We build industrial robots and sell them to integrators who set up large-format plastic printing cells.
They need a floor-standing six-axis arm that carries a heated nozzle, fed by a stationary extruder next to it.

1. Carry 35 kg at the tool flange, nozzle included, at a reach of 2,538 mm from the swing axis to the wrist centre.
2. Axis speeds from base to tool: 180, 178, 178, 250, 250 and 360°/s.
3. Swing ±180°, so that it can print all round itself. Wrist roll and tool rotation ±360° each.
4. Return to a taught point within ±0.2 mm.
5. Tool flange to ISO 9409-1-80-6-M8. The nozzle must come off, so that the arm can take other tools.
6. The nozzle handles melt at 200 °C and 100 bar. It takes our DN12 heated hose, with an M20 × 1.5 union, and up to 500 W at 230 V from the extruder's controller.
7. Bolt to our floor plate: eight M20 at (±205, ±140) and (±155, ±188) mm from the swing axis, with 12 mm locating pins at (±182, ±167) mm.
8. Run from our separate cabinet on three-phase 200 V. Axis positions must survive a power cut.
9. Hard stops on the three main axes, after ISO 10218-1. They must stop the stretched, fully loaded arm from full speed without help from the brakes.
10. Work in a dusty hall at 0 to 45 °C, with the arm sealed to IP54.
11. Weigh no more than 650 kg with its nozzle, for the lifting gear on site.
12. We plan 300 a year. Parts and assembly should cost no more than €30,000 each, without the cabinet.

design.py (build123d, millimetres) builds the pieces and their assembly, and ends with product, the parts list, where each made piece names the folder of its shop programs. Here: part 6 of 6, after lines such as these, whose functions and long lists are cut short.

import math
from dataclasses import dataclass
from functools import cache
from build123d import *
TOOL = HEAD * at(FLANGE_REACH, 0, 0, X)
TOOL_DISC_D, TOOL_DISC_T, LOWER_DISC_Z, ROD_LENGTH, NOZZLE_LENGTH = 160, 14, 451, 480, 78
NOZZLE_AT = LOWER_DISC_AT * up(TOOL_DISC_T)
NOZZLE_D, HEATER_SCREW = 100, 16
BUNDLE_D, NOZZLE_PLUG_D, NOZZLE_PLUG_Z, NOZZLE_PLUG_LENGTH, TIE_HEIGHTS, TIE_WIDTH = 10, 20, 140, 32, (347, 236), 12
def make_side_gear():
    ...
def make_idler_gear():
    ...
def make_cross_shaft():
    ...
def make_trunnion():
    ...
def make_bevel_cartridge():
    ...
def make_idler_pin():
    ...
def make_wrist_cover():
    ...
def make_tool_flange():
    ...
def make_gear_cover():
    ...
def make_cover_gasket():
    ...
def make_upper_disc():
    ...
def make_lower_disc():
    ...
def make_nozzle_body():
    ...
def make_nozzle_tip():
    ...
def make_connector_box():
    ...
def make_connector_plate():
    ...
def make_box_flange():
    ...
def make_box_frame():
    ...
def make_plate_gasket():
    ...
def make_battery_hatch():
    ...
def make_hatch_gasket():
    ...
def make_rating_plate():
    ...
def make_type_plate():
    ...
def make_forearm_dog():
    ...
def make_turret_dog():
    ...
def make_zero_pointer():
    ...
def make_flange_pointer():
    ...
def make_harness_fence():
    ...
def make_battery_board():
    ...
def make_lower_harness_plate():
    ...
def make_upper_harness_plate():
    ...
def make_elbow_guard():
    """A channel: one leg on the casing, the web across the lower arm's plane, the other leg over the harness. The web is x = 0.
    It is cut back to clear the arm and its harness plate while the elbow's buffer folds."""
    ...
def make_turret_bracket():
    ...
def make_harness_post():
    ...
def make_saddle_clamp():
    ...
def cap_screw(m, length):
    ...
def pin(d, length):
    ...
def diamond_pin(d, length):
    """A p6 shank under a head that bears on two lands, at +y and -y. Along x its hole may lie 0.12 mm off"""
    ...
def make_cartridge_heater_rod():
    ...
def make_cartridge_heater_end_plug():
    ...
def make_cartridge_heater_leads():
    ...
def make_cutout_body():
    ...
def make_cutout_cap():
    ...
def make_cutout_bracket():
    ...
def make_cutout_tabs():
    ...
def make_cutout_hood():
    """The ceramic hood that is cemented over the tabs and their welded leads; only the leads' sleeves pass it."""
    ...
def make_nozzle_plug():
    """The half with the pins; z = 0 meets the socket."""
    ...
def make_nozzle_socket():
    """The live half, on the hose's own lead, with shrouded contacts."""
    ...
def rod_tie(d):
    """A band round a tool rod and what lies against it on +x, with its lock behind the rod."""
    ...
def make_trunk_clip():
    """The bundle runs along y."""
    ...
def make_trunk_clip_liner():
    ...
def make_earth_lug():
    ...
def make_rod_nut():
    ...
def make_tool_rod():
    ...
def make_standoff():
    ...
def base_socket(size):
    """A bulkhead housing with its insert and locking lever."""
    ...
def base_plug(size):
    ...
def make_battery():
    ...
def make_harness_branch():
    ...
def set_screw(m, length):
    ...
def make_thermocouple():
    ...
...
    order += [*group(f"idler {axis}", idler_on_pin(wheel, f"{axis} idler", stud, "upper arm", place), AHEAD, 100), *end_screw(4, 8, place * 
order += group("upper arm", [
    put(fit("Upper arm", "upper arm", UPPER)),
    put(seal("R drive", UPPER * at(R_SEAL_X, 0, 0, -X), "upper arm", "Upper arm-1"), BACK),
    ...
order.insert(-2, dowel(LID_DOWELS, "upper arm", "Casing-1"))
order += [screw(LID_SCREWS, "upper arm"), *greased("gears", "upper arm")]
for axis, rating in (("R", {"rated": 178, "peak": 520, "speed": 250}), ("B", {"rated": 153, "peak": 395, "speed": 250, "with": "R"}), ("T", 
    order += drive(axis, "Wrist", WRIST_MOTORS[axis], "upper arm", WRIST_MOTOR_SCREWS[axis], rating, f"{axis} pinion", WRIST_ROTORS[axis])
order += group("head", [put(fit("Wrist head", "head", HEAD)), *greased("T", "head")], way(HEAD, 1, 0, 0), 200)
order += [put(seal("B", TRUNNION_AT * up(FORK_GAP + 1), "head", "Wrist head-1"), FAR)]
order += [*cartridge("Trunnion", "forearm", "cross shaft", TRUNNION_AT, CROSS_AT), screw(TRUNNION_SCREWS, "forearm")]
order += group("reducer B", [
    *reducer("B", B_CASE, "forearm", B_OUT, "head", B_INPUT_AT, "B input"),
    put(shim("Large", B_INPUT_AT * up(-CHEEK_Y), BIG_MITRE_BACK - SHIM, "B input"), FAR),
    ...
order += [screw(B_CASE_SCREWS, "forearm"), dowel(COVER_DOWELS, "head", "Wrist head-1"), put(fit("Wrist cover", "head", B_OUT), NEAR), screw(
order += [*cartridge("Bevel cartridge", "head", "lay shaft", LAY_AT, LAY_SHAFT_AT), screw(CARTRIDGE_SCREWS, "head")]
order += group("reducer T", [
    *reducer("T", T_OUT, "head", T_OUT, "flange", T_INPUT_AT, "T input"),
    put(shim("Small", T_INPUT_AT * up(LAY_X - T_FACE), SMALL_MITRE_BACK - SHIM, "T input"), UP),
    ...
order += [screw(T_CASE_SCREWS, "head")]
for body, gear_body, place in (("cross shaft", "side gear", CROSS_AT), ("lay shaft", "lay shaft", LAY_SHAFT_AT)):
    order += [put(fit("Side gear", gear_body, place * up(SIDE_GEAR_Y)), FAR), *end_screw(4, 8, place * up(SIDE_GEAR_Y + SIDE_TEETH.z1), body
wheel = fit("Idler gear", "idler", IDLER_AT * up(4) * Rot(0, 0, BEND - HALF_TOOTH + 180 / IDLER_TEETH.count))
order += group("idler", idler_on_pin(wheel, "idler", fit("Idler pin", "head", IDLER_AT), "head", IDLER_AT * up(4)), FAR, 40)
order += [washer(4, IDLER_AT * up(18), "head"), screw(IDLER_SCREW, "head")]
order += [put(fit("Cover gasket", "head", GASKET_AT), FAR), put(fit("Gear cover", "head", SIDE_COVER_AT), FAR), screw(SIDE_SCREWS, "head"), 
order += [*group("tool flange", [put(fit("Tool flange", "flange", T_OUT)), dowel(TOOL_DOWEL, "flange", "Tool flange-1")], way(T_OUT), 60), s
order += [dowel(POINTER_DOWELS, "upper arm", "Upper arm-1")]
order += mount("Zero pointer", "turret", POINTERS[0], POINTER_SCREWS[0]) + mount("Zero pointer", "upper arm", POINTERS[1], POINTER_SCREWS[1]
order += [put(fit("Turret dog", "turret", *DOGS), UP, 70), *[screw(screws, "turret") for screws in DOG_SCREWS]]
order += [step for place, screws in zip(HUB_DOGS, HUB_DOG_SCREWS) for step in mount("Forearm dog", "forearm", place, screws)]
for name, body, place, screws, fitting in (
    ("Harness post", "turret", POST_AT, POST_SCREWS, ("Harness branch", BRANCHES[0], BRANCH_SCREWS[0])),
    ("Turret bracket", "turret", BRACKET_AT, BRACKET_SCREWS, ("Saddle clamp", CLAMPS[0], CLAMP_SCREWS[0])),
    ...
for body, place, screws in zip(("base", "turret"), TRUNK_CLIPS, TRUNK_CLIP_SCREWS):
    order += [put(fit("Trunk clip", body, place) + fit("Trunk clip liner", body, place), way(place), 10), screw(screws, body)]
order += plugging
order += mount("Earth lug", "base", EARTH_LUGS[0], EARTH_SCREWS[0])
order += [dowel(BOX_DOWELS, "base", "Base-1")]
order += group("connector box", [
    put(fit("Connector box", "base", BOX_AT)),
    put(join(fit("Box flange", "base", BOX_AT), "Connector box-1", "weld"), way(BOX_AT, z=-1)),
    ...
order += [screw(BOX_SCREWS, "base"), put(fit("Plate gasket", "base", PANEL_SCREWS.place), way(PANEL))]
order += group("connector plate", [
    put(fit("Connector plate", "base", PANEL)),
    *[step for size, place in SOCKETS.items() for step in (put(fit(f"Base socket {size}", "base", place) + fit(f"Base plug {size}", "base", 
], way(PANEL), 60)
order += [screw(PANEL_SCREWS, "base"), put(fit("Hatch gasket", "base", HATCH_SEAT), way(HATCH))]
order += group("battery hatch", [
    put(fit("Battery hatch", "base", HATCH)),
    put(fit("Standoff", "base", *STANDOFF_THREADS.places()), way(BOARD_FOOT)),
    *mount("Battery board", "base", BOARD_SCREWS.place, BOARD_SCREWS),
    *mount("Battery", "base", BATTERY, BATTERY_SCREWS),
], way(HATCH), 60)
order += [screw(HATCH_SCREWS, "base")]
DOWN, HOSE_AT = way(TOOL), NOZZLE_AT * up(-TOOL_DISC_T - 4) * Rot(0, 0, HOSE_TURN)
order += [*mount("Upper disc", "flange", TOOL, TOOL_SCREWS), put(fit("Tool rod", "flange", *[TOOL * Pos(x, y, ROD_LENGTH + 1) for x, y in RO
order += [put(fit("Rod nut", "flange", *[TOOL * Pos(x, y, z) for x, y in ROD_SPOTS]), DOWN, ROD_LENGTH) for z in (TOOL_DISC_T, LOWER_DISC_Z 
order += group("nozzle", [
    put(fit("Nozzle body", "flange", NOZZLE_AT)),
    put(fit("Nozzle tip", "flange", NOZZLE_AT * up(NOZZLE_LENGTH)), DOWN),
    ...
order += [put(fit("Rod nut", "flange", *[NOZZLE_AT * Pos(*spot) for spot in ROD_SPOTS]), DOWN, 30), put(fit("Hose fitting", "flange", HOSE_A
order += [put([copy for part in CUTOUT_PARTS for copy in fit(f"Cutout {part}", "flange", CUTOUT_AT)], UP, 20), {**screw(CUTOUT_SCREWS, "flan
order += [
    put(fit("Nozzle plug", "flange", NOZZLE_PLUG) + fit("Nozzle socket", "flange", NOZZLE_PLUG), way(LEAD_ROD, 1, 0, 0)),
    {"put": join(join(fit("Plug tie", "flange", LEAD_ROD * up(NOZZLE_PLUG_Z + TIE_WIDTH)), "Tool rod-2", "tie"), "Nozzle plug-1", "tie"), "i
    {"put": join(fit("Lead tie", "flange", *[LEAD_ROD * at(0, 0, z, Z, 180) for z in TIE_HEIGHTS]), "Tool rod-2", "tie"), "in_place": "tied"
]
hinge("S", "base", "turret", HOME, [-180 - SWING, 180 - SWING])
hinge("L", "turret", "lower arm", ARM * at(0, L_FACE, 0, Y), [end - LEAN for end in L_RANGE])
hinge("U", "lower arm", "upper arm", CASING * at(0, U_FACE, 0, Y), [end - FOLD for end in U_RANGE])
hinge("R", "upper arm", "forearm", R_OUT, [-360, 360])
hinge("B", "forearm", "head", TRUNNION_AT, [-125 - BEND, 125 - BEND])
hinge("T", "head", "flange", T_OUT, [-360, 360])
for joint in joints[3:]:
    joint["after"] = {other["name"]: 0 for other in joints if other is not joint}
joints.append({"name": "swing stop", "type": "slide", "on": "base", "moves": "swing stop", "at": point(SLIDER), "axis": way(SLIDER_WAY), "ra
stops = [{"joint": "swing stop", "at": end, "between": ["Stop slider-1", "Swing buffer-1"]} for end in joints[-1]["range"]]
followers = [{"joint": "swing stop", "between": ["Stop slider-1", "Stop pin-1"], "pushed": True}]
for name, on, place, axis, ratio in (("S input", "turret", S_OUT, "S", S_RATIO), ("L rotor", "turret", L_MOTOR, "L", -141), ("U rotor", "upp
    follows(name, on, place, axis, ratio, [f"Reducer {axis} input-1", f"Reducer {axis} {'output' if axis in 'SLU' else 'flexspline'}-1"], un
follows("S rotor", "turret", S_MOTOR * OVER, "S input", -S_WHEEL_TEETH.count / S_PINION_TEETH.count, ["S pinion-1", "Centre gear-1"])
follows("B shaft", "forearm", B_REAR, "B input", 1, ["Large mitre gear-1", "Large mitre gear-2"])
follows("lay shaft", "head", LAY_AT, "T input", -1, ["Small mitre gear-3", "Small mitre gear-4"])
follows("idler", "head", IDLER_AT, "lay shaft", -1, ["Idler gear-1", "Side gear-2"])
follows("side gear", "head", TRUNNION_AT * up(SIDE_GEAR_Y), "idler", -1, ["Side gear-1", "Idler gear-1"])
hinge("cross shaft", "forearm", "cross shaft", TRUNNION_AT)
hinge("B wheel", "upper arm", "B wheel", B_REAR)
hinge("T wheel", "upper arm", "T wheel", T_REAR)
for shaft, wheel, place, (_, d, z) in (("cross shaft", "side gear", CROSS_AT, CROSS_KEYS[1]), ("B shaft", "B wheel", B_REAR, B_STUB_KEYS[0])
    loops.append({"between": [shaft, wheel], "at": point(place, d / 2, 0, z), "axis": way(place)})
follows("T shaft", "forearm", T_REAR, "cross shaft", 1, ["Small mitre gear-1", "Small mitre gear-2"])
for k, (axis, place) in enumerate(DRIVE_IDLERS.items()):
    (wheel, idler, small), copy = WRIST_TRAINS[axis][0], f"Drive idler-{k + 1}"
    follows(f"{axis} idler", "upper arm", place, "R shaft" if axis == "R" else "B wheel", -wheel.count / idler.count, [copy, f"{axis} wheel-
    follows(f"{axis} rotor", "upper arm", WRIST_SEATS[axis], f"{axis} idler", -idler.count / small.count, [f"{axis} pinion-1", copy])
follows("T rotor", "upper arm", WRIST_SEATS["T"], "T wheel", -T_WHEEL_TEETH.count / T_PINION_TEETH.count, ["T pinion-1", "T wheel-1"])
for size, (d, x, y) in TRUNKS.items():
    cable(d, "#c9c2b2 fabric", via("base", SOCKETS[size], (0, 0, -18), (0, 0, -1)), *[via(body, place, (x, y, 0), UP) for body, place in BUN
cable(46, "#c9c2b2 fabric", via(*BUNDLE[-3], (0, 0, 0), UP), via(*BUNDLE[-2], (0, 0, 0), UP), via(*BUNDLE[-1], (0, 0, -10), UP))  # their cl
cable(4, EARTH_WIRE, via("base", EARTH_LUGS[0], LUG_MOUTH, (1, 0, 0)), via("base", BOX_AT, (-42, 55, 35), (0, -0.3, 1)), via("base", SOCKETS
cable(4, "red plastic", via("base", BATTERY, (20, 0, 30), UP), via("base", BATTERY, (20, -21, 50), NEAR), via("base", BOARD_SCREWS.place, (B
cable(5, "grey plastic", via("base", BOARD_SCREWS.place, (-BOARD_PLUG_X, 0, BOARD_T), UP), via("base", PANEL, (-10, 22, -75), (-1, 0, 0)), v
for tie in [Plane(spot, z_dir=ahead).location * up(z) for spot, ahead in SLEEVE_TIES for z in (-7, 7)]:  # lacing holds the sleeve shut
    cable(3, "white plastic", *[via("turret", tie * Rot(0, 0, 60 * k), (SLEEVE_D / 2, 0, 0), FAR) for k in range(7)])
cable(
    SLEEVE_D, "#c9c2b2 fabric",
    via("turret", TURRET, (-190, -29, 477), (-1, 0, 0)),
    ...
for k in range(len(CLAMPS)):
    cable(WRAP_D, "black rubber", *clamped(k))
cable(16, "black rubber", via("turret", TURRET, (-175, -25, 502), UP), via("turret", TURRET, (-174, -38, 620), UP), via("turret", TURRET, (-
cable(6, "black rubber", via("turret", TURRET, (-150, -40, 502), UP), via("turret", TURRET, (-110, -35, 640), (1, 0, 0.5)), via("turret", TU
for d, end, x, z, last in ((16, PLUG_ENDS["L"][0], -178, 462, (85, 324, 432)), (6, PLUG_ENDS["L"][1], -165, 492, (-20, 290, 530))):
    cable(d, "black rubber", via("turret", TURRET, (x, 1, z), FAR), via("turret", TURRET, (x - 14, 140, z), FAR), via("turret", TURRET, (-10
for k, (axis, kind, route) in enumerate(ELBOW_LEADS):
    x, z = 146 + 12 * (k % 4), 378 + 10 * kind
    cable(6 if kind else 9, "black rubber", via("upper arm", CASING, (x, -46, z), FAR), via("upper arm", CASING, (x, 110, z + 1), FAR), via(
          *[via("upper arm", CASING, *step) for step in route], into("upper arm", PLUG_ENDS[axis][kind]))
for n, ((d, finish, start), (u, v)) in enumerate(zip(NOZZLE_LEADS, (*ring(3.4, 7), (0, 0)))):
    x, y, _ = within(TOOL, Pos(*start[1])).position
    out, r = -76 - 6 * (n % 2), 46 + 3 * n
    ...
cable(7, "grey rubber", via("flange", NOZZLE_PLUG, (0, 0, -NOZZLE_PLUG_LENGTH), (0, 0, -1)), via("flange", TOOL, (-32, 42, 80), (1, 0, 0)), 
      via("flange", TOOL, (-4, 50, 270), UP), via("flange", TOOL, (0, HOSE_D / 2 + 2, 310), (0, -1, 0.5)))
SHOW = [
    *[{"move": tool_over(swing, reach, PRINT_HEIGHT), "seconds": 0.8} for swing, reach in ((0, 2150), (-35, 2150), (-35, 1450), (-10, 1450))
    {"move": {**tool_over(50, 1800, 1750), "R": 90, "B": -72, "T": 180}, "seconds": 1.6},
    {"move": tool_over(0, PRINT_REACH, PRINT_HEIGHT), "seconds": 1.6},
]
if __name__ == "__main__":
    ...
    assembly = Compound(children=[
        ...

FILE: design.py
        *copies_of(make_shaft_seal_b(), "Shaft seal B"),  # Shaft seal B
        *copies_of(make_trunnion(), "Trunnion"),  # Trunnion
        *copies_of(make_cross_shaft(), "Cross shaft"),  # Cross shaft
        *copies_of(make_bearing_6812_outer(), "Bearing 6812 outer"),  # Bearing 6812 outer
        *copies_of(make_bearing_6812_inner(), "Bearing 6812 inner"),  # Bearing 6812 inner
        *copies_of(cap_screw(4, 35), "Screw M4x35"),  # Screw M4x35
        *copies_of(make_reducer_b_case(), "Reducer B case"),  # Reducer B case
        *copies_of(make_reducer_b_output(), "Reducer B output"),  # Reducer B output
        *copies_of(make_reducer_b_input(), "Reducer B input"),  # Reducer B input
        *copies_of(make_reducer_b_flexspline(), "Reducer B flexspline"),  # Reducer B flexspline
        *copies_of(make_reducer_b_bearing(), "Reducer B bearing"),  # Reducer B bearing
        *copies_of(make_o_ring_b(), "O-ring B"),  # O-ring B
        *copies_of(pin(6, 16), "Dowel 6x16"),  # Dowel 6x16
        *copies_of(diamond_pin(6, 16), "Diamond pin 6x16"),  # Diamond pin 6x16
        *copies_of(make_wrist_cover(), "Wrist cover"),  # Wrist cover
        *copies_of(cap_screw(6, 20), "Painted screw M6x20"),  # Painted screw M6x20
        *copies_of(cap_screw(6, 16), "Painted screw M6x16"),  # Painted screw M6x16
        *copies_of(make_bevel_cartridge(), "Bevel cartridge"),  # Bevel cartridge
        *copies_of(make_reducer_t_case(), "Reducer T case"),  # Reducer T case
        *copies_of(make_reducer_t_output(), "Reducer T output"),  # Reducer T output
        *copies_of(make_reducer_t_input(), "Reducer T input"),  # Reducer T input
        *copies_of(make_reducer_t_flexspline(), "Reducer T flexspline"),  # Reducer T flexspline
        *copies_of(make_reducer_t_bearing(), "Reducer T bearing"),  # Reducer T bearing
        *copies_of(make_o_ring_t(), "O-ring T"),  # O-ring T
        *copies_of(cap_screw(5, 25), "Painted screw M5x25"),  # Painted screw M5x25
        *copies_of(make_side_gear(), "Side gear"),  # Side gear
        *copies_of(make_idler_gear(), "Idler gear"),  # Idler gear
        *copies_of(make_bearing_6900_outer(), "Bearing 6900 outer"),  # Bearing 6900 outer
        *copies_of(make_bearing_6900_inner(), "Bearing 6900 inner"),  # Bearing 6900 inner
        *copies_of(make_idler_pin(), "Idler pin"),  # Idler pin
        *copies_of(cap_screw(4, 30), "Screw M4x30"),  # Screw M4x30
        *copies_of(make_cover_gasket(), "Cover gasket"),  # Cover gasket
        *copies_of(make_gear_cover(), "Gear cover"),  # Gear cover
        *copies_of(cap_screw(4, 12), "Painted screw M4x12"),  # Painted screw M4x12
        *copies_of(make_tool_flange(), "Tool flange"),  # Tool flange
        *copies_of(cap_screw(6, 16), "Screw M6x16"),  # Screw M6x16
        *copies_of(make_zero_pointer(), "Zero pointer"),  # Zero pointer
        *copies_of(pin(4, 10), "Dowel 4x10"),  # Dowel 4x10
        *copies_of(diamond_pin(4, 10), "Diamond pin 4x10"),  # Diamond pin 4x10
        *copies_of(cap_screw(5, 12), "Painted screw M5x12"),  # Painted screw M5x12
        *copies_of(make_flange_pointer(), "Flange pointer"),  # Flange pointer
        *copies_of(make_turret_dog(), "Turret dog"),  # Turret dog
        *copies_of(cap_screw(8, 20), "Screw M8x20"),  # Screw M8x20
        *copies_of(make_forearm_dog(), "Forearm dog"),  # Forearm dog
        *copies_of(cap_screw(4, 16), "Screw M4x16"),  # Screw M4x16
        *copies_of(make_harness_post(), "Harness post"),  # Harness post
        *copies_of(make_harness_branch(), "Harness branch"),  # Harness branch
        *copies_of(cap_screw(4, 60), "Screw M4x60"),  # Screw M4x60
        *copies_of(make_turret_bracket(), "Turret bracket"),  # Turret bracket
        *copies_of(make_saddle_clamp(), "Saddle clamp"),  # Saddle clamp

        *copies_of(cap_screw(4, 6), "Screw M4x6"),  # Screw M4x6
        *copies_of(make_lower_harness_plate(), "Lower harness plate"),  # Lower harness plate
        *copies_of(cap_screw(6, 12), "Screw M6x12"),  # Screw M6x12
        *copies_of(make_upper_harness_plate(), "Upper harness plate"),  # Upper harness plate
        *copies_of(make_elbow_guard(), "Elbow guard"),  # Elbow guard
        *copies_of(make_harness_fence(), "Harness fence"),  # Harness fence
        *copies_of(make_trunk_clip(), "Trunk clip"),  # Trunk clip
        *copies_of(make_trunk_clip_liner(), "Trunk clip liner"),  # Trunk clip liner
        *copies_of(cap_screw(6, 6), "Screw M6x6"),  # Screw M6x6
        *copies_of(make_earth_lug(), "Earth lug"),  # Earth lug
        *copies_of(cap_screw(5, 10), "Screw M5x10"),  # Screw M5x10
        *copies_of(pin(6, 12), "Dowel 6x12"),  # Dowel 6x12
        *copies_of(diamond_pin(6, 12), "Diamond pin 6x12"),  # Diamond pin 6x12
        *copies_of(make_connector_box(), "Connector box"),  # Connector box
        *copies_of(make_box_flange(), "Box flange"),  # Box flange
        *copies_of(make_box_frame(), "Box frame"),  # Box frame
        *copies_of(make_rating_plate(), "Rating plate"),  # Rating plate
        *copies_of(cap_screw(3, 5), "Screw M3x5"),  # Screw M3x5
        *copies_of(make_type_plate(), "Type plate"),  # Type plate
        *copies_of(make_plate_gasket(), "Plate gasket"),  # Plate gasket
        *copies_of(make_connector_plate(), "Connector plate"),  # Connector plate
        *copies_of(base_socket("10B"), "Base socket 10B"),  # Base socket 10B
        *copies_of(base_plug("10B"), "Base plug 10B"),  # Base plug 10B
        *copies_of(base_socket("24B"), "Base socket 24B"),  # Base socket 24B
        *copies_of(base_plug("24B"), "Base plug 24B"),  # Base plug 24B
        *copies_of(base_socket("16B"), "Base socket 16B"),  # Base socket 16B
        *copies_of(base_plug("16B"), "Base plug 16B"),  # Base plug 16B
        *copies_of(make_hatch_gasket(), "Hatch gasket"),  # Hatch gasket
        *copies_of(make_battery_hatch(), "Battery hatch"),  # Battery hatch
        *copies_of(make_standoff(), "Standoff"),  # Standoff
        *copies_of(make_battery_board(), "Battery board"),  # Battery board
        *copies_of(cap_screw(3, 6), "Screw M3x6"),  # Screw M3x6
        *copies_of(make_battery(), "Battery"),  # Battery
        *copies_of(make_upper_disc(), "Upper disc"),  # Upper disc
        *copies_of(make_tool_rod(), "Tool rod"),  # Tool rod
        *copies_of(make_rod_nut(), "Rod nut"),  # Rod nut
        *copies_of(make_nozzle_body(), "Nozzle body"),  # Nozzle body
        *copies_of(make_nozzle_tip(), "Nozzle tip"),  # Nozzle tip
        *copies_of(make_cartridge_heater_rod(), "Cartridge heater rod"),  # Cartridge heater rod
        *copies_of(make_cartridge_heater_end_plug(), "Cartridge heater end plug"),  # Cartridge heater end plug
        *copies_of(make_cartridge_heater_leads(), "Cartridge heater leads"),  # Cartridge heater leads
        *copies_of(set_screw(5, HEATER_SCREW), "Set screw"),  # Set screw
        *copies_of(make_thermocouple(), "Thermocouple"),  # Thermocouple
        *copies_of(make_lower_disc(), "Lower disc"),  # Lower disc
        *copies_of(make_hose_fitting(), "Hose fitting"),  # Hose fitting
        *copies_of(make_melt_hose(), "Melt hose"),  # Melt hose
        *copies_of(make_cutout_body(), "Cutout body"),  # Cutout body
        *copies_of(make_cutout_cap(), "Cutout cap"),  # Cutout cap
        *copies_of(make_cutout_bracket(), "Cutout bracket"),  # Cutout bracket
        *copies_of(make_cutout_tabs(), "Cutout tabs"),  # Cutout tabs
        *copies_of(make_cutout_hood(), "Cutout hood"),  # Cutout hood
        *copies_of(make_nozzle_plug(), "Nozzle plug"),  # Nozzle plug
        *copies_of(make_nozzle_socket(), "Nozzle socket"),  # Nozzle socket
        *copies_of(rod_tie(NOZZLE_PLUG_D), "Plug tie"),  # Plug tie
        *copies_of(rod_tie(BUNDLE_D), "Lead tie"),  # Lead tie
    ])

    product = {
        "name": "Six-axis printing robot arm",
        "yearly": 300,
        "pieces": pieces,
        "bodies": bodies,
        "joins": joins,
        "joints": joints,
        "stops": stops,
        "followers": followers,
        "couples": couples,
        "loops": loops,
        "drives": drives,
        "tools": [{"on": "Tool flange-1", "at": point(TOOL), "payload_kg": 35}],  # the nozzle frame takes 8 kg of it
        "cables": cables,
        "order": order,
        "stands": False,
        "mounted": ["Base-1"],
        "show": SHOW,
        "spec": {
            "grams": 578000,  # estimates: 570 kg for the arm and 8 kg for the nozzle frame
            "volts": 200,
            "mates": [["Tool flange-1", "PCD 80"]],
            "hot": {"Cartridge heater rod-1": 230, "Cartridge heater rod-2": 230},
            "flows": [{"of": "molten plastic", "bar": 100, "in": point(HOSE_AT, z=-90), "out": point(NOZZLE_AT, z=NOZZLE_LENGTH + 25), "bore": 5}],
        },
    }
